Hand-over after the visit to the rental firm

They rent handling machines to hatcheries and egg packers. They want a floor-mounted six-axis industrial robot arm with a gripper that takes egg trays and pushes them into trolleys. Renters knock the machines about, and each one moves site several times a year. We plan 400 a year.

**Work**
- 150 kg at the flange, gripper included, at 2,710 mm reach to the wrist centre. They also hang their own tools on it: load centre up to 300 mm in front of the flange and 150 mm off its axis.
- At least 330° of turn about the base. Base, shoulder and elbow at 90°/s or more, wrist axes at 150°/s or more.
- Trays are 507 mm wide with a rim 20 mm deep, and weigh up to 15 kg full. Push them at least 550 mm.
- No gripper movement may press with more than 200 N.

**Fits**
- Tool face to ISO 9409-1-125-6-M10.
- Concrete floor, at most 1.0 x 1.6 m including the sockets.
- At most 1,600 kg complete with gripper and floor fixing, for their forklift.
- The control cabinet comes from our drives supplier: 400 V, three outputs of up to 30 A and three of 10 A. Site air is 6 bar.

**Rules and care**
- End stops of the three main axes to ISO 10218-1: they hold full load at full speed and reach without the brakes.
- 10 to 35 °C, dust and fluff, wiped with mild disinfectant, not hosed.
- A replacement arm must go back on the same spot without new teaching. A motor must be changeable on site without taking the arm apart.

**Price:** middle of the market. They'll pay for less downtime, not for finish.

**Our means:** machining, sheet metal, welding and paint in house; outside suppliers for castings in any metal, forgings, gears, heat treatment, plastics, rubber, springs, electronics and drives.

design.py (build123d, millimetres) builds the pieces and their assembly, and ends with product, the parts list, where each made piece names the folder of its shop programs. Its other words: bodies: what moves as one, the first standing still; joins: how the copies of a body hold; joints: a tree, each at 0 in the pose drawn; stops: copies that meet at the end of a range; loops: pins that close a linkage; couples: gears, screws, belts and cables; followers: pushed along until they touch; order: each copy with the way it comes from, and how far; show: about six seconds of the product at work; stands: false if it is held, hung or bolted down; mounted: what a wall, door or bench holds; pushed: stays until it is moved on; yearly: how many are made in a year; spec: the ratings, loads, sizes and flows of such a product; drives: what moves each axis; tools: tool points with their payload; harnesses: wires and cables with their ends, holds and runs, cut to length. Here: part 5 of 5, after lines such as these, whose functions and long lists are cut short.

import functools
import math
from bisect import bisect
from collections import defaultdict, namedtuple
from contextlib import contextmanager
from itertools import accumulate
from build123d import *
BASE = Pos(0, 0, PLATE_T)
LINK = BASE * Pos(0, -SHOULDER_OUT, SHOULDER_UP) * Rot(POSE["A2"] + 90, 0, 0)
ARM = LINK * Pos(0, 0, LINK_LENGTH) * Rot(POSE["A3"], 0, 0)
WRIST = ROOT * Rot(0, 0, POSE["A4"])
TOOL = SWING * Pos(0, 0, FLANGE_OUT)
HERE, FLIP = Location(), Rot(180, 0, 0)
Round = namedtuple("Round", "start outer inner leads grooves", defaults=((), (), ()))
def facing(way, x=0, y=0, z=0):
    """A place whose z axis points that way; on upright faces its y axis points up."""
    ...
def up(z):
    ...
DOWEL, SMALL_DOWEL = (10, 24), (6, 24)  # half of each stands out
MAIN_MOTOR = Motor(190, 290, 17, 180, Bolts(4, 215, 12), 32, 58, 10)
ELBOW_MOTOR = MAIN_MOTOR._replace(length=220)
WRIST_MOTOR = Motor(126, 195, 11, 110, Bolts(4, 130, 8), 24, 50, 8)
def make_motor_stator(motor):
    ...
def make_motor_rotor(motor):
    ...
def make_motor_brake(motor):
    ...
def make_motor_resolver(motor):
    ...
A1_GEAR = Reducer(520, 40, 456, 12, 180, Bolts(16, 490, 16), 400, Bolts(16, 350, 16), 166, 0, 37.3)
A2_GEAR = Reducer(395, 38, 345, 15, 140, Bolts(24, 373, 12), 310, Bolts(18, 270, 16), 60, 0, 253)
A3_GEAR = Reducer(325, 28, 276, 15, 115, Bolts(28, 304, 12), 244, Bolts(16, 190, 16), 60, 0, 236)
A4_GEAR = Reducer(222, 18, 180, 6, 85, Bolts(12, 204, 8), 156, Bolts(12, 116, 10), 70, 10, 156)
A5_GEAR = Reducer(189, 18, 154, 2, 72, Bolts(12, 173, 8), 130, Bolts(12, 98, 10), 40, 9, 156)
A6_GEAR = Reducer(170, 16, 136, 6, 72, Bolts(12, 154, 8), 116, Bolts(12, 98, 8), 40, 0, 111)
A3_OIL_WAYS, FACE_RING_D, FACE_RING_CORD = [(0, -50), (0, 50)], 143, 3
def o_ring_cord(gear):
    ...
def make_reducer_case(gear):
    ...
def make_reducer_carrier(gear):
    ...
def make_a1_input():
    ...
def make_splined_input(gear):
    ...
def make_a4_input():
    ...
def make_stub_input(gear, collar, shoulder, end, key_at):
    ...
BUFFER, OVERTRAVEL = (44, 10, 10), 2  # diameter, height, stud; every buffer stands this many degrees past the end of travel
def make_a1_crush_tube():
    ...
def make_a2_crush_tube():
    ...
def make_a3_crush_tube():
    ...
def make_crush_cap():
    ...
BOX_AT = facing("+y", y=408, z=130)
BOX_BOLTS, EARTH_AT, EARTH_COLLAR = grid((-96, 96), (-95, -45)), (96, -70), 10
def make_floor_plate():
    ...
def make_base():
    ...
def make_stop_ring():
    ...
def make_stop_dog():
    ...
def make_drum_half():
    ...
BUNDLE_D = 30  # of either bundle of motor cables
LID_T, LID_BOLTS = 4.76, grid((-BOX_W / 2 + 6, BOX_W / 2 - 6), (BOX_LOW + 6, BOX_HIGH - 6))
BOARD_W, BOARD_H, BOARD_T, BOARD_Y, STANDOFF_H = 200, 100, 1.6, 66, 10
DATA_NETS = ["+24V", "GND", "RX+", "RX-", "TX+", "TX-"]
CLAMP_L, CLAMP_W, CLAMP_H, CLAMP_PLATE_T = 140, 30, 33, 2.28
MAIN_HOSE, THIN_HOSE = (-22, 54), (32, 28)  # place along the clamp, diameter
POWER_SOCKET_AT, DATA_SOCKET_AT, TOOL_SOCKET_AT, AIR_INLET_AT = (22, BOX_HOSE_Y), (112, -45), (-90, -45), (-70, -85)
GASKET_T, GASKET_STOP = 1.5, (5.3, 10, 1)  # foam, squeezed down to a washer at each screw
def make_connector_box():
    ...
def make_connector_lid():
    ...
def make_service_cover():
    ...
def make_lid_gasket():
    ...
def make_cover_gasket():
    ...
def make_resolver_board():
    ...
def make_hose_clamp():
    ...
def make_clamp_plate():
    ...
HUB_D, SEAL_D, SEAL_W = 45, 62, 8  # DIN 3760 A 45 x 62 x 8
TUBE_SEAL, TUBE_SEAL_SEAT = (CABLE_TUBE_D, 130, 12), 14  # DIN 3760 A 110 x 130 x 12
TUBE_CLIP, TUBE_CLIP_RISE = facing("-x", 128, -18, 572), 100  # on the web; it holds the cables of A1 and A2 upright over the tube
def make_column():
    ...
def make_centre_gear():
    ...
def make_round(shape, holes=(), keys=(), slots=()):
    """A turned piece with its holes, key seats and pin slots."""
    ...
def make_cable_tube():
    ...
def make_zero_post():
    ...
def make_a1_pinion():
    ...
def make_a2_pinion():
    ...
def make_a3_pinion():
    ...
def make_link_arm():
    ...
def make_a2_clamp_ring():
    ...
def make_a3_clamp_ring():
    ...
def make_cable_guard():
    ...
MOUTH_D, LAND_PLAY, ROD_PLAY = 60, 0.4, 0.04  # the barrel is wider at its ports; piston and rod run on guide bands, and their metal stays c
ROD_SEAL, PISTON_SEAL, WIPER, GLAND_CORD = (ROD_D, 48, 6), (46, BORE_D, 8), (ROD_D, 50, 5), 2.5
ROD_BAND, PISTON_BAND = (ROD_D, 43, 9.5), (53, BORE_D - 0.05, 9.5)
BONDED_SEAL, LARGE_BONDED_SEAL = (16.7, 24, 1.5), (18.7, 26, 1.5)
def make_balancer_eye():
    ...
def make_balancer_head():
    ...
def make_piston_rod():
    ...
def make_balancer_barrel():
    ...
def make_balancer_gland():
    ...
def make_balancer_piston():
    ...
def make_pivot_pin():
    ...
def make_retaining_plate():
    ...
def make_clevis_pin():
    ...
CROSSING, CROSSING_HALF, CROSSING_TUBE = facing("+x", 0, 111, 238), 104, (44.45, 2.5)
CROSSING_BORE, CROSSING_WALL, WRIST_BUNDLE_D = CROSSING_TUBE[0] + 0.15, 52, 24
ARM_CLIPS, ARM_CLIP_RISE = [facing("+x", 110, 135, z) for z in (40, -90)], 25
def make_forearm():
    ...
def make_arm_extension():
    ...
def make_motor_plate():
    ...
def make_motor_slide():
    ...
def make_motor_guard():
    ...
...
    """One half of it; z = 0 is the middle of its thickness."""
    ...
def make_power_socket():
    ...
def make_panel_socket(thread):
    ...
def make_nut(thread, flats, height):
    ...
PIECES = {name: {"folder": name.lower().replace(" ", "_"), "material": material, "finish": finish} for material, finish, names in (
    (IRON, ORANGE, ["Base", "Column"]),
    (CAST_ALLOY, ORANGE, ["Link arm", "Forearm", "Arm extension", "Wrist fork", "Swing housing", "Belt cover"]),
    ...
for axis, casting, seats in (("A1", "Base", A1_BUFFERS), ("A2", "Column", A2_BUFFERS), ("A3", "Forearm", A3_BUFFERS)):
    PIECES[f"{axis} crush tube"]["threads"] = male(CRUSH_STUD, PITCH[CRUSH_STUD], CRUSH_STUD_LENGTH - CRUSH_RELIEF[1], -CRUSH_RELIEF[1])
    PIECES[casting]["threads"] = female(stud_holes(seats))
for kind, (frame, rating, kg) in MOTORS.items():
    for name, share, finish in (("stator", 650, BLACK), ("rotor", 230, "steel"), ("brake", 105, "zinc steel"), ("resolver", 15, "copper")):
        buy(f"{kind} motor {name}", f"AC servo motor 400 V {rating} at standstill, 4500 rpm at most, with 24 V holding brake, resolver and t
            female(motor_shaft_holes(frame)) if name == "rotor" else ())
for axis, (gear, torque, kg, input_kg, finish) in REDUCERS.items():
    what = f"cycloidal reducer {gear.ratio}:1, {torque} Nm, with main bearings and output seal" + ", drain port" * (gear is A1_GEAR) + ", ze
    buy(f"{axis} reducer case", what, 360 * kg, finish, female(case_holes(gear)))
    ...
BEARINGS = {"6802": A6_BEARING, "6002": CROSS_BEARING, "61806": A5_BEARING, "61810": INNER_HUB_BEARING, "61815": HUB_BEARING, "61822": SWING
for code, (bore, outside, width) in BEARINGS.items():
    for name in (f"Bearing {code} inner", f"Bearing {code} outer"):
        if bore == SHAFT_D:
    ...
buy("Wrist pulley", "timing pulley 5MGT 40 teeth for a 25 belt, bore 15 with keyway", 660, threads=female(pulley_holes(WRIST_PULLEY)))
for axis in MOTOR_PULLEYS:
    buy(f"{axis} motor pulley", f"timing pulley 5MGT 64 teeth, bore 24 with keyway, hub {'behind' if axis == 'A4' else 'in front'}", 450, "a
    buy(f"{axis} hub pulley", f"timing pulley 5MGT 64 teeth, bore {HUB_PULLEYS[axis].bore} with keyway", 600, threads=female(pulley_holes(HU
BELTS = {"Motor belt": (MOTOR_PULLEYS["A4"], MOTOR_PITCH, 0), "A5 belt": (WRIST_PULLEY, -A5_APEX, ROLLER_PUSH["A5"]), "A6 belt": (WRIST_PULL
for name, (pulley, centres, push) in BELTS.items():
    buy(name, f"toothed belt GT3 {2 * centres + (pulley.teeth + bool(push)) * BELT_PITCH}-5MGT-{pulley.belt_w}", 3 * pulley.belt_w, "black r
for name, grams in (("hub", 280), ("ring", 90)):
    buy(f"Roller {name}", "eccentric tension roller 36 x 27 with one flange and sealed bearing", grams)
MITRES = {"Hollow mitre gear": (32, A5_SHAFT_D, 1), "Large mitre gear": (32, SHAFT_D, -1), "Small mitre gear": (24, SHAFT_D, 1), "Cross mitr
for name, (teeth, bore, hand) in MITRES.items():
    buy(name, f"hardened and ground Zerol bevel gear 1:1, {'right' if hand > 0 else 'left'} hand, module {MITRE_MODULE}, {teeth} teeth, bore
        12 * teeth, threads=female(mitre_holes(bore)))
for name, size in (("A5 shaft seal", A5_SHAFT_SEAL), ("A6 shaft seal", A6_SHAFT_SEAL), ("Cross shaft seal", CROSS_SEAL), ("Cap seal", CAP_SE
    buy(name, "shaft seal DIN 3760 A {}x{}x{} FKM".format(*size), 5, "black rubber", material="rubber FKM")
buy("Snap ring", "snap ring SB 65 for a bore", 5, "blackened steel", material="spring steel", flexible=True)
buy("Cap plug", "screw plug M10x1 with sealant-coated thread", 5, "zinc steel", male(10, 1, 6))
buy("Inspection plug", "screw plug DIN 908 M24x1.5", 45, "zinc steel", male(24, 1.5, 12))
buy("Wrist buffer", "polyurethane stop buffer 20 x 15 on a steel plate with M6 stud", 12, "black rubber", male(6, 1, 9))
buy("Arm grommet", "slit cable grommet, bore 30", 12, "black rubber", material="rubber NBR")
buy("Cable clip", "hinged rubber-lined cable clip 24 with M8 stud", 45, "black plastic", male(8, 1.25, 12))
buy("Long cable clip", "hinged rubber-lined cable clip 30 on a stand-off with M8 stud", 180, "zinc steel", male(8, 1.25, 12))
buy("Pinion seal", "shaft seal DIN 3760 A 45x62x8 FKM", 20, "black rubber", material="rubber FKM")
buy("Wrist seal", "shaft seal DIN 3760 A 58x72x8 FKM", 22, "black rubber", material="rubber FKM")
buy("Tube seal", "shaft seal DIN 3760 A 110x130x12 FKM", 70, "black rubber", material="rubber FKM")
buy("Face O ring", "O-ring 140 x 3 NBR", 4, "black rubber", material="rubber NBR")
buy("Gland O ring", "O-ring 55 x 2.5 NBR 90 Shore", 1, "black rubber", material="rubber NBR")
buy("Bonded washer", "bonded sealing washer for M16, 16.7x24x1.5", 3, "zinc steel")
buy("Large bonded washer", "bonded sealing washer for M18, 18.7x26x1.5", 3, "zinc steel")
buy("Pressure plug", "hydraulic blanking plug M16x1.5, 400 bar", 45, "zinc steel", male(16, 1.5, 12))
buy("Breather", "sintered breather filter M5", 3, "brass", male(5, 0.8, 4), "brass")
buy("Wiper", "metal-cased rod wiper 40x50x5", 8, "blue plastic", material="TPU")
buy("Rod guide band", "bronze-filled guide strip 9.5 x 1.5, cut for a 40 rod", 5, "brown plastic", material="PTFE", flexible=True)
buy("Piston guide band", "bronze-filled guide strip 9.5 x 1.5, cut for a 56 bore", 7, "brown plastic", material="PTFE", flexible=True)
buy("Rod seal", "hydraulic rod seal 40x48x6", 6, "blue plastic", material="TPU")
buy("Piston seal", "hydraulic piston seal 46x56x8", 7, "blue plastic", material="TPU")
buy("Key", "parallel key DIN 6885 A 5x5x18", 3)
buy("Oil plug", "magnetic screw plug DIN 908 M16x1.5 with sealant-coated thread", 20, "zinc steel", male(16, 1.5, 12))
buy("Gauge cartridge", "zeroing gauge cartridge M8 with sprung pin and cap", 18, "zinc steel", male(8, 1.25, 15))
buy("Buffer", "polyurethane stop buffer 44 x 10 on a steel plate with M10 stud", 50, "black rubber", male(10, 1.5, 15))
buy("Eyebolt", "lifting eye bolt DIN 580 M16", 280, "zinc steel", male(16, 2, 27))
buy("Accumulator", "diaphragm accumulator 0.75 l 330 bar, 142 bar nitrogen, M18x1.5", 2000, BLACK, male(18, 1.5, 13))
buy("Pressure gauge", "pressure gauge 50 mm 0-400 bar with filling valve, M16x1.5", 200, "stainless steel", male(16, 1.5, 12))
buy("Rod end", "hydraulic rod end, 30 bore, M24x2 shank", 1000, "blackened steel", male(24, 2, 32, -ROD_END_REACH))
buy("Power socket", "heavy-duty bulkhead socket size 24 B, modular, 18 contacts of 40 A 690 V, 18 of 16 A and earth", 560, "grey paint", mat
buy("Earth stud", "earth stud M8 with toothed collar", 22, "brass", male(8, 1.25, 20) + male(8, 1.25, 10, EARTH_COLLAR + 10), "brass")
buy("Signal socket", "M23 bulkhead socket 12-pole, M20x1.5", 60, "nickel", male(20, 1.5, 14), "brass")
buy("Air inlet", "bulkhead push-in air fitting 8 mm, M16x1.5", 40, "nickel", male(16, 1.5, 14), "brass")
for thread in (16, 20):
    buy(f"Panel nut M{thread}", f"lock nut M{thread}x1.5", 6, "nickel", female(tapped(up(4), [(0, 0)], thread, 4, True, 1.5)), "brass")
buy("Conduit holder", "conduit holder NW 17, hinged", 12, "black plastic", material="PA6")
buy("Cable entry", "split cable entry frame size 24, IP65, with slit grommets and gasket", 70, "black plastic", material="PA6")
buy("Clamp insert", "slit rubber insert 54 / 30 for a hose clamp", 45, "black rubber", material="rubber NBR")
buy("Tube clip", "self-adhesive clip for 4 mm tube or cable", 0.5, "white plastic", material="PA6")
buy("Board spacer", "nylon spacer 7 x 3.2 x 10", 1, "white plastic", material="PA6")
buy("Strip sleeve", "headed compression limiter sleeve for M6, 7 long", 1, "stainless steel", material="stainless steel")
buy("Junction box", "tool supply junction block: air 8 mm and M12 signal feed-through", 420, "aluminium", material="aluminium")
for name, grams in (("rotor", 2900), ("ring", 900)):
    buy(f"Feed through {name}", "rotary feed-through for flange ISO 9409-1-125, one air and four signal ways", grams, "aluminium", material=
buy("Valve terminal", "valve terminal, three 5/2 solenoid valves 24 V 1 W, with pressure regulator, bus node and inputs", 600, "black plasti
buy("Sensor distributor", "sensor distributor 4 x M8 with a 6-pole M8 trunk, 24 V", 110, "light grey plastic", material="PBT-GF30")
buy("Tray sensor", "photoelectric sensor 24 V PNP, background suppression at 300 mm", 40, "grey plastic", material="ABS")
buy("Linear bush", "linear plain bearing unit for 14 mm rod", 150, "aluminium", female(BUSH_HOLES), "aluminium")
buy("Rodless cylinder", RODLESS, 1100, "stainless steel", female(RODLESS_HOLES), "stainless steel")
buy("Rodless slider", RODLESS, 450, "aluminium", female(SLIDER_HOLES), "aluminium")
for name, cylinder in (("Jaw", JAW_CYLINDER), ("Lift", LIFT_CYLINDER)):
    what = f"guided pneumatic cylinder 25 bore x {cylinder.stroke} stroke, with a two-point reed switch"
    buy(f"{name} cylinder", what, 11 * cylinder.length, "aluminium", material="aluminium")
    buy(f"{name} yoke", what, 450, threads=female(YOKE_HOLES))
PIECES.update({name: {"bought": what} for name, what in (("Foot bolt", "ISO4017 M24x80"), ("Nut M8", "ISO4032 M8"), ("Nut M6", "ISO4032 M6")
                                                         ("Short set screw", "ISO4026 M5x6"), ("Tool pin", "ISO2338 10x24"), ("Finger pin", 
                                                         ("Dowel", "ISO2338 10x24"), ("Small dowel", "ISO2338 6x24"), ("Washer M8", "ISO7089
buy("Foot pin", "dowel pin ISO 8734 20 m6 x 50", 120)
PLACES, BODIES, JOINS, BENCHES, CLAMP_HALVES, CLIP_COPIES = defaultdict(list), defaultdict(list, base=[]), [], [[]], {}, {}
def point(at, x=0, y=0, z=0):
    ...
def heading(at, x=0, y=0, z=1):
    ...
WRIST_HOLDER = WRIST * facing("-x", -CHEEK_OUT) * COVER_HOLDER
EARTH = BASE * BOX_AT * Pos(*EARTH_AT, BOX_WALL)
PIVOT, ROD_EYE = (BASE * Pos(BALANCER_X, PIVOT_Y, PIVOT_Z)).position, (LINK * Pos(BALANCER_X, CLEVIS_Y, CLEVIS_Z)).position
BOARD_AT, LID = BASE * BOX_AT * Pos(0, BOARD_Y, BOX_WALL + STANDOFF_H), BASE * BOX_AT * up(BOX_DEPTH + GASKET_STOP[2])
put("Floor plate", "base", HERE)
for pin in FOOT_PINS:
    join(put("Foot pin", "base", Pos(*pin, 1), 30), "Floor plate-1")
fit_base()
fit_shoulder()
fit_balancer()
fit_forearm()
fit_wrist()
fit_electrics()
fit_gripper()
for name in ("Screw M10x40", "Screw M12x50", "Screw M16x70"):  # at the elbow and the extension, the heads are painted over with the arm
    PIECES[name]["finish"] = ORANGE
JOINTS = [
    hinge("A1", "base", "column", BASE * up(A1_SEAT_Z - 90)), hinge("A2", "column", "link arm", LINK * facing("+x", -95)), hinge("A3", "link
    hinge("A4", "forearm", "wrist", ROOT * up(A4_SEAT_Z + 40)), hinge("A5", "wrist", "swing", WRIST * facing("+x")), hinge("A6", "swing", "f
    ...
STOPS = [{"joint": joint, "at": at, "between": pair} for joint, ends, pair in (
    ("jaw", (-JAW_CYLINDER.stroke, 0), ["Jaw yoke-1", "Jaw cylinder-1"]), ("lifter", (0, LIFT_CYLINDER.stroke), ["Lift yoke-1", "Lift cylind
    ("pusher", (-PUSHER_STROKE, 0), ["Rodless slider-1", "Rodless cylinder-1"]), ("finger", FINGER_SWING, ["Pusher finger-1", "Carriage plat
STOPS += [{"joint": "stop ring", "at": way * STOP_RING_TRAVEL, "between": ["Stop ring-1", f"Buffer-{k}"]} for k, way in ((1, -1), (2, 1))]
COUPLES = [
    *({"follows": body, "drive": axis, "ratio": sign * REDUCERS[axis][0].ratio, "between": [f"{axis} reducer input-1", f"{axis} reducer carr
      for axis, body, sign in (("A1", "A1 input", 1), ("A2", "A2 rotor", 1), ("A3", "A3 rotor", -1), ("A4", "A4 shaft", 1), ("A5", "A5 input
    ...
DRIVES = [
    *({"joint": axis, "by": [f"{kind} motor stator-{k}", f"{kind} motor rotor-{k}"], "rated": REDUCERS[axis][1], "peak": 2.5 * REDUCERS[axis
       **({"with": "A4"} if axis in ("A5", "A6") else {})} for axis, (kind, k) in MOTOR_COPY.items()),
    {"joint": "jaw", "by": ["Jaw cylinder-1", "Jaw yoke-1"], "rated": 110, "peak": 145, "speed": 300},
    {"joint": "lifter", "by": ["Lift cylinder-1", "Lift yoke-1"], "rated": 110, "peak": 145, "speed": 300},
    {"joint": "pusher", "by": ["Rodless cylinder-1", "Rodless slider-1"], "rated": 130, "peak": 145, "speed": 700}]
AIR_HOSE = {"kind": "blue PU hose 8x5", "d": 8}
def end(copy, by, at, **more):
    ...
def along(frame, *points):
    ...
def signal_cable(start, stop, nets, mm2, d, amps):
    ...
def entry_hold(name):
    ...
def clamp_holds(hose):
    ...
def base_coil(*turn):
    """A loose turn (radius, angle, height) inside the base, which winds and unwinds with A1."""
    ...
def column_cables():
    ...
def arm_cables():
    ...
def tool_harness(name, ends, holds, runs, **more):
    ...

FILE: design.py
def tool_supply():
    ends = {"bus in": end("Signal socket-2", "lead", LID * Pos(*TOOL_SOCKET_AT, LID_T - 14) * FLIP), "air in": end("Air inlet-1", "fitting", LID * Pos(*AIR_INLET_AT, LID_T - 14) * FLIP),
            "bus": end("Junction box-1", "M12 4", ARM * JUNCTION_AT * Pos(12, 0, 34)), "air": end("Junction box-1", "fitting", ARM * JUNCTION_AT * Pos(-12, 0, 34))}
    runs = [["bus in", 215, "base"], ["air in", 210, "base"],
            {"via": ["base", 1600, *base_coil((300, 84, 72), (170, 115, 115), (135, 180, 130), (125, 240, 140), (115, 300, 165), (85, 0, 195), (45, 55, 230)),
                     *along(BASE, (10, 30, 300), (0, 28, 490), (-55, 24, 590)), "column"], "cover": "braid"},
            {"via": ["column", 330, *along(BASE, (-270, 50, 610), (-325, -30, 610)), "shoulder", 790, *along(BASE, (-395, -290, 630), (-435, -370, 800), (-400, -370, 980)), "link low", 311, "link high",
                     850, *along(LINK, (-393, 45, 740), (-440, 60, 1020), (-380, 65, 1200), (-260, 70, 1290)), "elbow"], "cover": "conduit 21"},
            ["elbow", 210, *along(ARM, (-85, 165, 265), (-76, 160, 345)), "bus"], ["elbow", 220, *along(ARM, (-92, 170, 270), (-100, 185, 350)), "air"]]
    return tool_harness("Tool supply", ends, {**entry_hold("Tool supply"), **clamp_holds(THIN_HOSE)}, runs, after=CLAMP_HALVES["elbow"][0])

def wrist_hose():
    outlets = [ARM * JUNCTION_AT * facing("+x", 25, y, 15) for y in (-18, -32)]
    ends = {"bus in": end("Junction box-1", "lead", outlets[0]), "air in": end("Junction box-1", "fitting", outlets[1]),
            "bus": end("Feed through ring-1", "M12 4", TOOL * FEED_INLETS[0]), "air": end("Feed through ring-1", "fitting", TOOL * FEED_INLETS[1])}
    holds = {name: {"by": f"Conduit holder-{k}", "at": point(at, z=HOLDER_RISE), "along": heading(at, 0, 1, 0)}
             for k, (name, at) in enumerate((("wrist", WRIST_HOLDER), ("arm", ARM * ARM_HOLDER)), 1)}
    holds["mouth"] = {"at": point(TOOL, -250, 0, -16), "along": heading(TOOL, 6, 0, 1)}
    runs = [["bus in", 115, "arm"], ["air in", 125, "arm"],
            {"via": ["arm", 1400, *along(ARM, (70, 360, 620), (170, 520, 850), (60, 430, 1080), (-110, 200, 1000), (-190, 60, 1020)), "wrist",
                     560, *along(WRIST, (-230, 0, -30)), *along(TOOL, (-370, 50, -120)), "mouth"], "cover": "conduit 17"},
            ["mouth", 85, "bus"], ["mouth", 125, "air"]]
    return tool_harness("Wrist hose", ends, holds, runs)


def gripper_line(name, kind, start, stop, way, clips=None, onward=(), d=CLIP_BORE, amps=0.1, **more):
    """One tube or ready-made lead: a free length and its points in the gripper's frame, then a row of clips and the way onward."""
    row, holds, between = CLIPS.get(clips, []), {}, []
    for k, (at, copy) in enumerate(zip(row, CLIP_COPIES.get(clips, []))):
        holds[f"clip {k + 1}"] = {"by": copy, "at": point(GRIP * at, z=CLIP_RISE), "along": heading(GRIP * at, 1, 0, 0)}
        between += [round((at.position - row[k - 1].position).length + 0.3, 1), f"clip {k + 1}"]
    run = [point(GRIP, *w) if isinstance(w, tuple) else w for w in (*way, *between[1:], *onward)]
    return {"name": name, **more, "ends": {"a": start, "b": stop}, "holds": holds, "runs": [["a", *run, "b"]],
            "cables": [{"kind": kind, "d": d, "from": "a", "to": "b", **({} if "hose" in kind else {"amps": amps})}]}


def gripper_lines():
    def port(copy, at):
        return end(copy, "fitting", GRIP * at)

    blue, black, z, lead = "blue PU hose 4x2.5", "black PU hose 4x2.5", GRIPPER_Z, "grey M8 sensor cable"
    front = [port("Valve terminal-1", VALVE_AT * Pos(x, y, GRIPPER_T + 6)) for x, y in ((-18, 7), (-18, -7), (0, -7), (18, -7))]
    back = [port("Valve terminal-1", VALVE_AT * facing("-y", x, -30, -38)) for x in (0, 24)]
    jaw = [port("Jaw cylinder-1", JAW_CYLINDER_AT * at) for at in guided_ports(JAW_CYLINDER)]
    lift = [port("Lift cylinder-1", LIFT_CYLINDER_AT * at) for at in guided_ports(LIFT_CYLINDER)]
    rodless = [port("Rodless cylinder-1", facing(way, x, 0, z + RAIL_RISE) * up(17)) for way, x in (("+z", RODLESS_LEFT + RODLESS_CAP / 2), ("+y", RAIL_RIGHT - RODLESS_CAP / 2))]
    inputs = [end("Sensor distributor-1", "M8 3", GRIP * DISTRIBUTOR_AT * at * up(4), exit=heading(GRIP, *way, 0), keyed="port number on a sleeve")
              for at, way in zip(DISTRIBUTOR_SOCKETS, ((0, -1), (0, 1), (0, 1), (1, 0)))]
    sensors = [end(f"Tray sensor-{k}", "M8 3", GRIP * at * SENSOR_SOCKET * up(4)) for k, at in enumerate(SENSORS, 1)]
    switches = [end("Rodless cylinder-1", "lead", GRIP * facing("-y", x, -17, z + RAIL_RISE)) for x in (RODLESS_LEFT + RODLESS_CAP / 2, RAIL_RIGHT - RODLESS_CAP / 2)]
    bus, air = (VALVE_AT * facing("-x", -35.5, y, -32) for y in (12, -14))
    return [gripper_line("Valve lead", "black M12 bus cable", end("Feed through rotor-1", "M12 4", TOOL * FEED_OUTLETS[0]), end("Valve terminal-1", "M12 4", GRIP * bus),
                         [345, (-200, 15, -14), (-268, 100, -12)], d=5.5, amps=1),
            gripper_line("Valve hose", AIR_HOSE["kind"], end("Feed through rotor-1", "fitting", TOOL * FEED_OUTLETS[1]), port("Valve terminal-1", air),
                         [255, (-170, 60, -14), (-212, 108, -12)], d=AIR_HOSE["d"]),
            gripper_line("Jaw closing tube", blue, front[0], jaw[0], [130, (-170, 190, z + 52)]),
            gripper_line("Jaw opening tube", black, front[1], jaw[1], [180, (-160, 140, z + 58), (-215, 122, z + 62)]),
            gripper_line("Pusher return tube", blue, front[2], rodless[0], [385, (-155, 140, z + 75), (-245, 108, z + 92), (-315, 72, z + 98)]),
            gripper_line("Pusher stroke tube", black, front[3], rodless[1], [110, (-75, 135, z + 28)], "upper", [165, (395, 100, z + 6), (405, 66, z + 10)]),
            *(gripper_line(f"Lifter {way} tube", blue, back[k], lift[k], [275, (x, 20, -20), (x, -90, -10)], way, [length, (x, -300, 40), (x, -311, 235), (x - 35, -307 - 22 * k, 289)])
              for k, (way, x, length) in enumerate((("down", -110, 405), ("up", -98, 465)))),
            gripper_line("Tray sensor lead", lead, sensors[0], inputs[3], [150, (455, -108, z + 8)], "lower", [100, (-65, -140, z + 22)], after="@gripper"),
            gripper_line("Grip sensor lead", lead, sensors[1], inputs[0], [165, (-220, -245, z + 28)]),
            gripper_line("Pusher end lead", lead, switches[0], inputs[1], [135, (-325, -66, z + 22), (-312, -100, z + 10)], "end", [135, (-190, -100, z + 18)]),
            gripper_line("Pusher home lead", lead, switches[1], inputs[2], [150, (405, -66, z + 10), (390, -96, z + 6)], "home", [110, (-115, -102, z + 18)]),
            gripper_line("Jaw switch lead", lead, end("Jaw cylinder-1", "lead", GRIP * JAW_CYLINDER_AT * facing("-x", -GUIDED_W / 2, 40, -10)),
                         end("Valve terminal-1", "M8 4", GRIP * VALVE_AT * Pos(14, 7, GRIPPER_T + 6), exit=heading(GRIP, 0, 1, 0)), [110, (-120, 222, z + 28)]),
            gripper_line("Lifter switch lead", lead, end("Valve terminal-1", "M8 4", GRIP * VALVE_AT * facing("-y", -11, -30, -38)),
                         end("Lift cylinder-1", "lead", GRIP * LIFT_CYLINDER_AT * facing("-x", -GUIDED_W / 2, 36, -36)),
                         [245, (-124, 20, -20), (-122, -90, -10)], "switch", [365, (-122, -298, 40), (-122, -318, 235)]),
            gripper_line("Distributor lead", lead, end("Sensor distributor-1", "M8 6", GRIP * DISTRIBUTOR_AT * TRUNK_SOCKET * up(4)),
                         end("Valve terminal-1", "M8 6", GRIP * VALVE_AT * facing("-y", -24, -30, -38)), [480, (-185, -245, z + 20), (*LEAD_HOLE, z), (*LEAD_HOLE, 10), (-150, -100, -10)])]


def earth_lead():
    ends = {"socket": end("Power socket-1", "lead", LID * Pos(POWER_SOCKET_AT[0] + 48, POWER_SOCKET_AT[1], LID_T - 16) * FLIP, after="@connector lid"),
            "stud": {**end("Earth stud-1", "ring M8", EARTH * facing("-x", z=EARTH_COLLAR)), "row": heading(EARTH)}}
    return {"name": "Earth lead", "after": "Earth stud-1", "ends": ends, "runs": [["socket", 230, point(EARTH, -15, 45, 70), "stud"]],
            "wires": [["PE", "socket.1", "stud.1", "6 mm2 green-yellow flex", 0]]}


HARNESSES = [arm_cables(), column_cables(), tool_supply(), wrist_hose(), *gripper_lines(), earth_lead(),
             {"name": "Data lead", "after": CLAMP_HALVES["elbow"][0],
              "ends": {"board": {"board": "Resolver board-1", "ref": "J7"}, "cabinet": end("Signal socket-1", "lead", LID * Pos(*DATA_SOCKET_AT, LID_T - 14) * FLIP)},
              "runs": [["board", 290, point(BASE * BOX_AT, 100, 50, 100), "cabinet"]], "cables": [signal_cable("board", "cabinet", DATA_NETS, 0.25, 5.6, 0.5)]}]


def copies(name, piece):
    return [at * piece for at in PLACES[name]]


if __name__ == "__main__":
    assembly = Compound(children=[
        *copies("Floor plate", make_floor_plate()),  # Floor plate
        *copies("Foot pin", make_round(Round(0, [(20.02, 50)]))),  # Foot pin
        *copies("Base", make_base()),  # Base
        *copies("Stop ring", make_stop_ring()),  # Stop ring
        *copies("Stop dog", make_stop_dog()),  # Stop dog
        *copies("Screw M16x130", make_screw(16, 130)),  # Screw M16x130
        *copies("Zero post", make_zero_post()),  # Zero post
        *copies("A1 reducer case", make_reducer_case(A1_GEAR)),  # A1 reducer case
        *copies("A1 reducer carrier", make_reducer_carrier(A1_GEAR)),  # A1 reducer carrier
        *copies("A1 reducer input", make_a1_input()),  # A1 reducer input
        *copies("A1 O ring", make_spigot_o_ring(A1_GEAR.body, o_ring_cord(A1_GEAR))),  # A1 O ring
        *copies("Tube seal", make_lip_seal(*TUBE_SEAL)),  # Tube seal
        *copies("Centre gear", make_centre_gear()),  # Centre gear
        *copies("Screw M8x35", make_screw(8, 35)),  # Screw M8x35
        *copies("Screw M16x55", make_screw(16, 55)),  # Screw M16x55
        *copies("Foot bolt", make_foot_bolt()),  # Foot bolt
        *copies("Column", make_column()),  # Column
        *copies("Screw M16x65", make_screw(16, 65)),  # Screw M16x65
        *copies("Cable tube", make_cable_tube()),  # Cable tube
        *copies("Screw M5x16", make_screw(5, 16)),  # Screw M5x16
        *copies("Main motor stator", make_motor_stator(MAIN_MOTOR)),  # Main motor stator
        *copies("Main motor brake", make_motor_brake(MAIN_MOTOR)),  # Main motor brake
        *copies("Main motor resolver", make_motor_resolver(MAIN_MOTOR)),  # Main motor resolver
        *copies("Main motor rotor", make_motor_rotor(MAIN_MOTOR)),  # Main motor rotor
        *copies("A1 pinion", make_a1_pinion()),  # A1 pinion
        *copies("Screw M10x60", make_screw(10, 60)),  # Screw M10x60
        *copies("Screw M12x35", make_screw(12, 35)),  # Screw M12x35
        *copies("Pinion seal", make_lip_seal(HUB_D, SEAL_D, SEAL_W)),  # Pinion seal
        *copies("A2 reducer case", make_reducer_case(A2_GEAR)),  # A2 reducer case
        *copies("A2 reducer carrier", make_reducer_carrier(A2_GEAR)),  # A2 reducer carrier
        *copies("A2 reducer input", make_splined_input(A2_GEAR)),  # A2 reducer input
        *copies("A2 O ring", make_spigot_o_ring(A2_GEAR.body, o_ring_cord(A2_GEAR))),  # A2 O ring
        *copies("Screw M12x60", make_screw(12, 60)),  # Screw M12x60
        *copies("A1 crush tube", make_a1_crush_tube()),  # A1 crush tube
        *copies("A2 crush tube", make_a2_crush_tube()),  # A2 crush tube
        *copies("A3 crush tube", make_a3_crush_tube()),  # A3 crush tube
        *copies("Crush cap", make_crush_cap()),  # Crush cap
        *copies("Buffer", make_buffer(*BUFFER)),  # Buffer
        *copies("Link arm", make_link_arm()),  # Link arm
        *copies("Dowel", make_round(Round(0, [DOWEL]))),  # Dowel
        *copies("A2 clamp ring", make_a2_clamp_ring()),  # A2 clamp ring
        *copies("A3 clamp ring", make_a3_clamp_ring()),  # A3 clamp ring
        *copies("Screw M16x70", make_screw(16, 70)),  # Screw M16x70
        *copies("Oil plug", make_screw_plug(16, 21, 8)),  # Oil plug
        *copies("Gauge cartridge", make_gauge_cartridge()),  # Gauge cartridge
        *copies("Eyebolt", make_eyebolt()),  # Eyebolt
        *copies("A2 pinion", make_a2_pinion()),  # A2 pinion
        *copies("Screw M10x70", make_screw(10, 70)),  # Screw M10x70
        *copies("Pivot pin", make_pivot_pin()),  # Pivot pin
        *copies("Balancer barrel", make_balancer_barrel()),  # Balancer barrel
        *copies("Balancer eye", make_balancer_eye()),  # Balancer eye
        *copies("Balancer head", make_balancer_head()),  # Balancer head
        *copies("Bearing NNF5008 inner", make_bearing_ring(BEARINGS["NNF5008"], False)),  # Bearing NNF5008 inner
        *copies("Bearing NNF5008 outer", make_bearing_ring(BEARINGS["NNF5008"], True)),  # Bearing NNF5008 outer
        *copies("Piston rod", make_piston_rod()),  # Piston rod
        *copies("Balancer piston", make_balancer_piston()),  # Balancer piston
        *copies("Piston seal", make_u_cup(*PISTON_SEAL, stretch=0.6)),  # Piston seal
        *copies("Bonded washer", make_plain_ring(*BONDED_SEAL)),  # Bonded washer
        *copies("Screw M16x50", make_screw(16, 50)),  # Screw M16x50
        *copies("Balancer gland", make_balancer_gland()),  # Balancer gland
        *copies("Rod seal", make_u_cup(*ROD_SEAL)),  # Rod seal
        *copies("Rod guide band", make_split_ring(ROD_BAND, 2)),  # Rod guide band
        *copies("Piston guide band", make_split_ring(PISTON_BAND, 2)),  # Piston guide band
        *copies("Wiper", make_lip_seal(*WIPER)),  # Wiper
        *copies("Large bonded washer", make_plain_ring(*LARGE_BONDED_SEAL)),  # Large bonded washer
        *copies("Pressure plug", make_hexagon_plug(16, 12, 24, 8)),  # Pressure plug
        *copies("Breather", make_hexagon_plug(5, 4, 8, 5)),  # Breather
        *copies("Gland O ring", make_spigot_o_ring(MOUTH_D, GLAND_CORD)),  # Gland O ring
        *copies("Screw M8x25", make_screw(8, 25)),  # Screw M8x25
        *copies("Rod end", make_rod_end()),  # Rod end
        *copies("Accumulator", make_accumulator()),  # Accumulator
        *copies("Pressure gauge", make_pressure_gauge()),  # Pressure gauge
        *copies("Retaining plate", make_retaining_plate()),  # Retaining plate
        *copies("Screw M12x25", make_screw(12, 25)),  # Screw M12x25
        *copies("Clevis pin", make_clevis_pin()),  # Clevis pin
        *copies("Screw M6x20", make_screw(6, 20)),  # Screw M6x20
        *copies("Forearm", make_forearm()),  # Forearm
        *copies("Crossing tube", make_crossing_tube()),  # Crossing tube
        *copies("Arm grommet", make_grommet(BUNDLE_D, CROSSING_TUBE[0] - 2 * CROSSING_TUBE[1], 14)),  # Arm grommet
        *copies("Cable clip", make_cable_clip(WRIST_BUNDLE_D, ARM_CLIP_RISE)),  # Cable clip
        *copies("Long cable clip", make_cable_clip(BUNDLE_D, TUBE_CLIP_RISE)),  # Long cable clip
        *copies("Inspection plug", make_screw_plug(24, 29, 12)),  # Inspection plug
        *copies("A3 reducer case", make_reducer_case(A3_GEAR)),  # A3 reducer case
        *copies("A3 reducer carrier", make_reducer_carrier(A3_GEAR)),  # A3 reducer carrier
        *copies("A3 reducer input", make_splined_input(A3_GEAR)),  # A3 reducer input
        *copies("A3 O ring", make_spigot_o_ring(A3_GEAR.body, o_ring_cord(A3_GEAR))),  # A3 O ring
        *copies("Face O ring", make_o_ring(FACE_RING_D, FACE_RING_CORD)),  # Face O ring
        *copies("Screw M12x50", make_screw(12, 50)),  # Screw M12x50
        *copies("A4 hub", make_a4_hub()),  # A4 hub
        *copies("Bearing 61815 inner", make_bearing_ring(BEARINGS["61815"], False)),  # Bearing 61815 inner
        *copies("Bearing 61815 outer", make_bearing_ring(BEARINGS["61815"], True)),  # Bearing 61815 outer
        *copies("A5 hub", make_a5_hub()),  # A5 hub
        *copies("Snap ring", make_split_ring(SNAP_RING, 20)),  # Snap ring
        *copies("Bearing 61810 inner", make_bearing_ring(BEARINGS["61810"], False)),  # Bearing 61810 inner
        *copies("Bearing 61810 outer", make_bearing_ring(BEARINGS["61810"], True)),  # Bearing 61810 outer
        *copies("Key", make_key()),  # Key
        *copies("Bearing retainer", make_bearing_retainer()),  # Bearing retainer
        *copies("Screw M5x12", make_screw(5, 12)),  # Screw M5x12
        *copies("Screw M5x8", make_screw(5, 8)),  # Screw M5x8
        *copies("A4 hub pulley", make_pulley(HUB_PULLEYS["A4"])),  # A4 hub pulley
        *copies("Motor belt", make_belt(*BELTS["Motor belt"])),  # Motor belt
        *copies("A5 hub pulley", make_pulley(HUB_PULLEYS["A5"])),  # A5 hub pulley
        *copies("Motor plate", make_motor_plate()),  # Motor plate
        *copies("Small dowel", make_round(Round(0, [SMALL_DOWEL]))),  # Small dowel
        *copies("Motor slide", make_motor_slide()),  # Motor slide
        *copies("Washer M8", make_plain_ring(8.4, 16, 1.6)),  # Washer M8
        *copies("Screw M8x30", make_screw(8, 30)),  # Screw M8x30
        *copies("Wrist motor stator", make_motor_stator(WRIST_MOTOR)),  # Wrist motor stator
        *copies("Wrist motor brake", make_motor_brake(WRIST_MOTOR)),  # Wrist motor brake
        *copies("Wrist motor resolver", make_motor_resolver(WRIST_MOTOR)),  # Wrist motor resolver
        *copies("Wrist motor rotor", make_motor_rotor(WRIST_MOTOR)),  # Wrist motor rotor
        *copies("A4 motor pulley", make_pulley(MOTOR_PULLEYS["A4"])),  # A4 motor pulley
        *copies("Set screw", make_set_screw(8)),  # Set screw
        *copies("A5 motor pulley", make_pulley(MOTOR_PULLEYS["A5"])),  # A5 motor pulley
        *copies("A6 hub", make_a6_hub()),  # A6 hub
        *copies("Short set screw", make_set_screw(6)),  # Short set screw
        *copies("Elbow motor stator", make_motor_stator(ELBOW_MOTOR)),  # Elbow motor stator
        *copies("Elbow motor brake", make_motor_brake(ELBOW_MOTOR)),  # Elbow motor brake
        *copies("Elbow motor resolver", make_motor_resolver(ELBOW_MOTOR)),  # Elbow motor resolver
        *copies("Elbow motor rotor", make_motor_rotor(ELBOW_MOTOR)),  # Elbow motor rotor
        *copies("A3 pinion", make_a3_pinion()),  # A3 pinion
        *copies("Screw M10x120", make_screw(10, 120)),  # Screw M10x120
        *copies("Arm extension", make_arm_extension()),  # Arm extension
        *copies("Screw M10x40", make_screw(10, 40)),  # Screw M10x40
        *copies("A6 drive tube", make_a6_drive_tube()),  # A6 drive tube
        *copies("A5 drive tube", make_a5_drive_tube()),  # A5 drive tube
        *copies("A4 drive tube", make_a4_drive_tube()),  # A4 drive tube
        *copies("Wrist root", make_wrist_root()),  # Wrist root
        *copies("Wrist seal", make_lip_seal(*A4_SEAL)),  # Wrist seal
        *copies("A4 reducer case", make_reducer_case(A4_GEAR)),  # A4 reducer case
        *copies("A4 reducer carrier", make_reducer_carrier(A4_GEAR)),  # A4 reducer carrier
        *copies("A4 reducer input", make_a4_input()),  # A4 reducer input
        *copies("A4 O ring", make_spigot_o_ring(A4_GEAR.body, o_ring_cord(A4_GEAR))),  # A4 O ring
        *copies("A4 input shaft", make_a4_input_shaft()),  # A4 input shaft
        *copies("A5 input shaft", make_a5_input_shaft()),  # A5 input shaft
        *copies("A5 shaft seal", make_lip_seal(*A5_SHAFT_SEAL)),  # A5 shaft seal
        *copies("A6 shaft seal", make_lip_seal(*A6_SHAFT_SEAL)),  # A6 shaft seal
        *copies("Bearing 61806 inner", make_bearing_ring(BEARINGS["61806"], False)),  # Bearing 61806 inner
        *copies("Bearing 61806 outer", make_bearing_ring(BEARINGS["61806"], True)),  # Bearing 61806 outer
        *copies("A6 input shaft", make_a6_input_shaft()),  # A6 input shaft
        *copies("Bearing 6802 inner", make_bearing_ring(BEARINGS["6802"], False)),  # Bearing 6802 inner
        *copies("Bearing 6802 outer", make_bearing_ring(BEARINGS["6802"], True)),  # Bearing 6802 outer
        *copies("Hollow mitre gear", make_mitre_gear(*MITRES["Hollow mitre gear"])),  # Hollow mitre gear
        *copies("Small mitre gear", make_mitre_gear(*MITRES["Small mitre gear"])),  # Small mitre gear
        *copies("Wrist fork", make_wrist_fork()),  # Wrist fork
        *copies("Screw M10x90", make_screw(10, 90)),  # Screw M10x90
        *copies("Bearing sleeve", make_bearing_sleeve()),  # Bearing sleeve
        *copies("Cross shaft", make_cross_shaft()),  # Cross shaft
        *copies("Cross shaft seal", make_lip_seal(*CROSS_SEAL)),  # Cross shaft seal
        *copies("Cross mitre gear", make_mitre_gear(*MITRES["Cross mitre gear"])),  # Cross mitre gear
        *copies("Bearing 6002 inner", make_bearing_ring(BEARINGS["6002"], False)),  # Bearing 6002 inner
        *copies("Bearing 6002 outer", make_bearing_ring(BEARINGS["6002"], True)),  # Bearing 6002 outer
        *copies("Large mitre gear", make_mitre_gear(*MITRES["Large mitre gear"])),  # Large mitre gear
        *copies("Wrist pulley", make_pulley(WRIST_PULLEY)),  # Wrist pulley
        *copies("Screw M5x20", make_screw(5, 20)),  # Screw M5x20
        *copies("Swing housing", make_swing_housing()),  # Swing housing
        *copies("A6 reducer case", make_reducer_case(A6_GEAR)),  # A6 reducer case
        *copies("A6 reducer carrier", make_reducer_carrier(A6_GEAR)),  # A6 reducer carrier
        *copies("A6 reducer input", make_stub_input(A6_GEAR, 28, A6_SEAT_Z - MITRE_BACK, A6_SEAT_Z - 25, A6_SEAT_Z - MITRE_BACK + 12)),  # A6 reducer input
        *copies("A6 O ring", make_spigot_o_ring(A6_GEAR.body, o_ring_cord(A6_GEAR))),  # A6 O ring
        *copies("Tool flange", make_tool_flange()),  # Tool flange
        *copies("Gauge bar", make_gauge_bar()),  # Gauge bar
        *copies("Screw M6x30", make_screw(6, 30)),  # Screw M6x30
        *copies("Wrist buffer", make_buffer(*WRIST_BUFFER)),  # Wrist buffer
        *copies("A5 reducer case", make_reducer_case(A5_GEAR)),  # A5 reducer case
        *copies("A5 reducer carrier", make_reducer_carrier(A5_GEAR)),  # A5 reducer carrier
        *copies("A5 reducer input", make_stub_input(A5_GEAR, CAP_SEAL[0], *A5_STUB)),  # A5 reducer input
        *copies("Screw M10x80", make_screw(10, 80)),  # Screw M10x80
        *copies("Reducer cap", make_reducer_cap()),  # Reducer cap
        *copies("Cap seal", make_lip_seal(*CAP_SEAL)),  # Cap seal
        *copies("Cap plug", make_hexagon_plug(10, 6, 13, 3)),  # Cap plug
        *copies("Screw M8x65", make_screw(8, 65)),  # Screw M8x65
        *copies("Swing trunnion", make_swing_trunnion()),  # Swing trunnion
        *copies("Bearing 61822 inner", make_bearing_ring(BEARINGS["61822"], False)),  # Bearing 61822 inner
        *copies("Bearing 61822 outer", make_bearing_ring(BEARINGS["61822"], True)),  # Bearing 61822 outer
        *copies("Screw M6x45", make_screw(6, 45)),  # Screw M6x45
        *copies("A5 belt", make_belt(*BELTS["A5 belt"])),  # A5 belt
        *copies("Roller hub", make_roller_hub()),  # Roller hub
        *copies("Roller ring", make_round(ROLLER_RING)),  # Roller ring
        *copies("Belt cover", make_belt_cover()),  # Belt cover
        *copies("A6 belt", make_belt(*BELTS["A6 belt"])),  # A6 belt
        *copies("Conduit holder", make_conduit_holder()),  # Conduit holder
        *copies("Connector box", make_connector_box()),  # Connector box
        *copies("Cable entry", make_cable_entry()),  # Cable entry
        *copies("Clamp insert", make_grommet(BUNDLE_D, MAIN_HOSE[1], CLAMP_W)),  # Clamp insert
        *copies("Hose clamp", make_hose_clamp()),  # Hose clamp
        *copies("Clamp plate", make_clamp_plate()),  # Clamp plate
        *copies("Screw M8x80", make_screw(8, 80)),  # Screw M8x80
        *copies("Nut M8", make_nut(8, 13, 6.8)),  # Nut M8
        *copies("Screw M6x12", make_screw(6, 12)),  # Screw M6x12
        *copies("Board spacer", make_round(Round(0, [(7, STANDOFF_H)], [(3.2, STANDOFF_H)]))),  # Board spacer
        *copies("Resolver board", make_resolver_board()),  # Resolver board
        *copies("Screw M3x18", make_screw(3, 18)),  # Screw M3x18
        *copies("Screw M8x20", make_screw(8, 20)),  # Screw M8x20
        *copies("Earth stud", make_earth_stud()),  # Earth stud
        *copies("Bracket spacer", make_bracket_spacer()),  # Bracket spacer
        *copies("Supply bracket", make_supply_bracket()),  # Supply bracket
        *copies("Junction box", make_field_box((50, 80, 30), JUNCTION_BOLTS, [Pos(x, 0, 30) for x in (-12, 12)])),  # Junction box
        *copies("Screw M5x35", make_screw(5, 35)),  # Screw M5x35
        *copies("Screw M8x110", make_screw(8, 110)),  # Screw M8x110
        *copies("Cable guard", make_cable_guard()),  # Cable guard
        *copies("Connector lid", make_connector_lid()),  # Connector lid
        *copies("Lid gasket", make_lid_gasket()),  # Lid gasket
        *copies("Gasket stop", make_plain_ring(*GASKET_STOP)),  # Gasket stop
        *copies("Cover gasket", make_cover_gasket()),  # Cover gasket
        *copies("Service cover", make_service_cover()),  # Service cover
        *copies("Power socket", make_power_socket()),  # Power socket
        *copies("Screw M4x8", make_screw(4, 8)),  # Screw M4x8
        *copies("Signal socket", make_panel_socket(20)),  # Signal socket
        *copies("Panel nut M20", make_nut(20, 24, 4)),  # Panel nut M20
        *copies("Air inlet", make_panel_socket(16)),  # Air inlet
        *copies("Panel nut M16", make_nut(16, 20, 4)),  # Panel nut M16
        *copies("Drum half", make_drum_half()),  # Drum half
        *copies("Button screw M6x12", make_button_screw(6, 12)),  # Button screw M6x12
        *copies("Motor guard", make_motor_guard()),  # Motor guard
        *copies("Screw M8x45", make_screw(8, 45)),  # Screw M8x45
        *copies("Torque stay", make_torque_stay()),  # Torque stay
        *copies("Button screw M6x16", make_button_screw(6, 16)),  # Button screw M6x16
        *copies("Feed through rotor", make_round(FEED_ROTOR, FEED_HOLES, slots=FEED_SLOTS)),  # Feed through rotor
        *copies("Feed through ring", make_feed_through_ring()),  # Feed through ring
        *copies("Tool pin", make_round(Round(0, [(10, 24)]))),  # Tool pin
        *copies("Gripper adapter", make_gripper_adapter()),  # Gripper adapter
        *copies("Gripper plate", make_gripper_plate()),  # Gripper plate
        *copies("Valve terminal", make_valve_terminal()),  # Valve terminal
        *copies("Screw M5x25", make_screw(5, 25)),  # Screw M5x25
        *copies("Tube clip", make_tube_clip()),  # Tube clip
        *copies("Sensor distributor", make_field_box((130, 28, 15), DISTRIBUTOR_BOLTS, [*DISTRIBUTOR_SOCKETS, TRUNK_SOCKET])),  # Sensor distributor
        *copies("Tray sensor", make_field_box((20, 50, 25), SENSOR_BOLTS, [up(25), SENSOR_SOCKET])),  # Tray sensor
        *copies("Jaw cylinder", make_guided_cylinder(JAW_CYLINDER)),  # Jaw cylinder
        *copies("Jaw yoke", make_guided_yoke(JAW_CYLINDER)),  # Jaw yoke

        *copies("Screw M6x60", make_screw(6, 60)),  # Screw M6x60
        *copies("Upper jaw", make_upper_jaw()),  # Upper jaw
        *copies("Upper strip", make_upper_strip()),  # Upper strip
        *copies("Lower shelf", make_lower_shelf()),  # Lower shelf
        *copies("Cylinder tray", make_cylinder_tray()),  # Cylinder tray
        *copies("Nut M6", make_nut(6, 10, 5.2)),  # Nut M6
        *copies("Lift cylinder", make_guided_cylinder(LIFT_CYLINDER)),  # Lift cylinder
        *copies("Lift yoke", make_guided_yoke(LIFT_CYLINDER)),  # Lift yoke
        *copies("Lower strip", make_lower_strip()),  # Lower strip
        *copies("Strip sleeve", make_strip_sleeve()),  # Strip sleeve
        *copies("Button screw M10x35", make_button_screw(10, 35)),  # Button screw M10x35
        *copies("Guide rod", make_guide_rod()),  # Guide rod
        *copies("Linear bush", make_slide_block(44, 40, RAIL_D + 0.1, BUSH_HOLES)),  # Linear bush
        *copies("Rail foot", make_rail_foot()),  # Rail foot
        *copies("Screw M8x16", make_screw(8, 16)),  # Screw M8x16
        *copies("Rodless cylinder", make_rodless_cylinder()),  # Rodless cylinder
        *copies("Rodless slider", make_slide_block(SLIDER_L, 48, 27.1, SLIDER_HOLES)),  # Rodless slider
        *copies("Carriage plate", make_carriage_plate()),  # Carriage plate
        *copies("Pusher finger", make_pusher_finger()),  # Pusher finger
        *copies("Pusher pad", make_pusher_pad()),  # Pusher pad
        *copies("Finger pin", make_round(Round(0, [FINGER_PIN]))),  # Finger pin
        *copies("Finger lug", make_finger_lug()),  # Finger lug
        *copies("Screw M4x30", make_screw(4, 30)),  # Screw M4x30
    ])

product = {
    "name": "Six-axis industrial robot arm with egg-tray gripper",
    "yearly": 400,
    "pieces": PIECES,
    "bodies": dict(BODIES),
    "joins": JOINS,
    "joints": JOINTS,
    "stops": STOPS,
    "loops": [{"between": ["balancer rod", "link arm"], "at": list(ROD_EYE), "axis": [1, 0, 0]}],
    "couples": COUPLES,
    "followers": [{"joint": "stop ring", "between": ["Stop ring-1", "Stop dog-1"], "pushed": True}],
    "drives": DRIVES,
    "tools": [{"on": "Tool flange-1", "at": point(TOOL), "payload_kg": 150}],
    "harnesses": HARNESSES,
    "order": BENCHES[0],
    "show": [{"move": {"A1": 70, "A2": 35, "A3": 85, "A4": -6, "A5": -30, "A6": 90, "finger": -FINGER_OUT}, "seconds": 1.6},
             {"move": {"jaw": -JAW_CYLINDER.stroke, "lifter": LIFT_CYLINDER.stroke}, "seconds": 0.4},
             {"move": {"A1": -40, "A2": 15, "A3": 85, "A4": -6, "A5": -10, "A6": -90}, "seconds": 2.2},
             {"move": {"jaw": 0, "lifter": 0, "pusher": -PUSHER_STROKE}, "seconds": 1.2},
             {"move": {"A1": 0, "A2": 0, "A3": 0, "A4": 60, "A5": 0, "A6": 0, "pusher": 0, "finger": 0}, "seconds": 1.4},
             {"move": {"A4": 0}, "seconds": 0.6}],
    "stands": False,
    "mounted": ["Floor plate-1"],
    # estimate: 1150 kg of robot, 205 kg of floor plate and 40 kg of gripper
    "spec": {"grams": 1395000, "volts": 400, "mates": [["Tool flange-1", "PCD 125"]]},
}
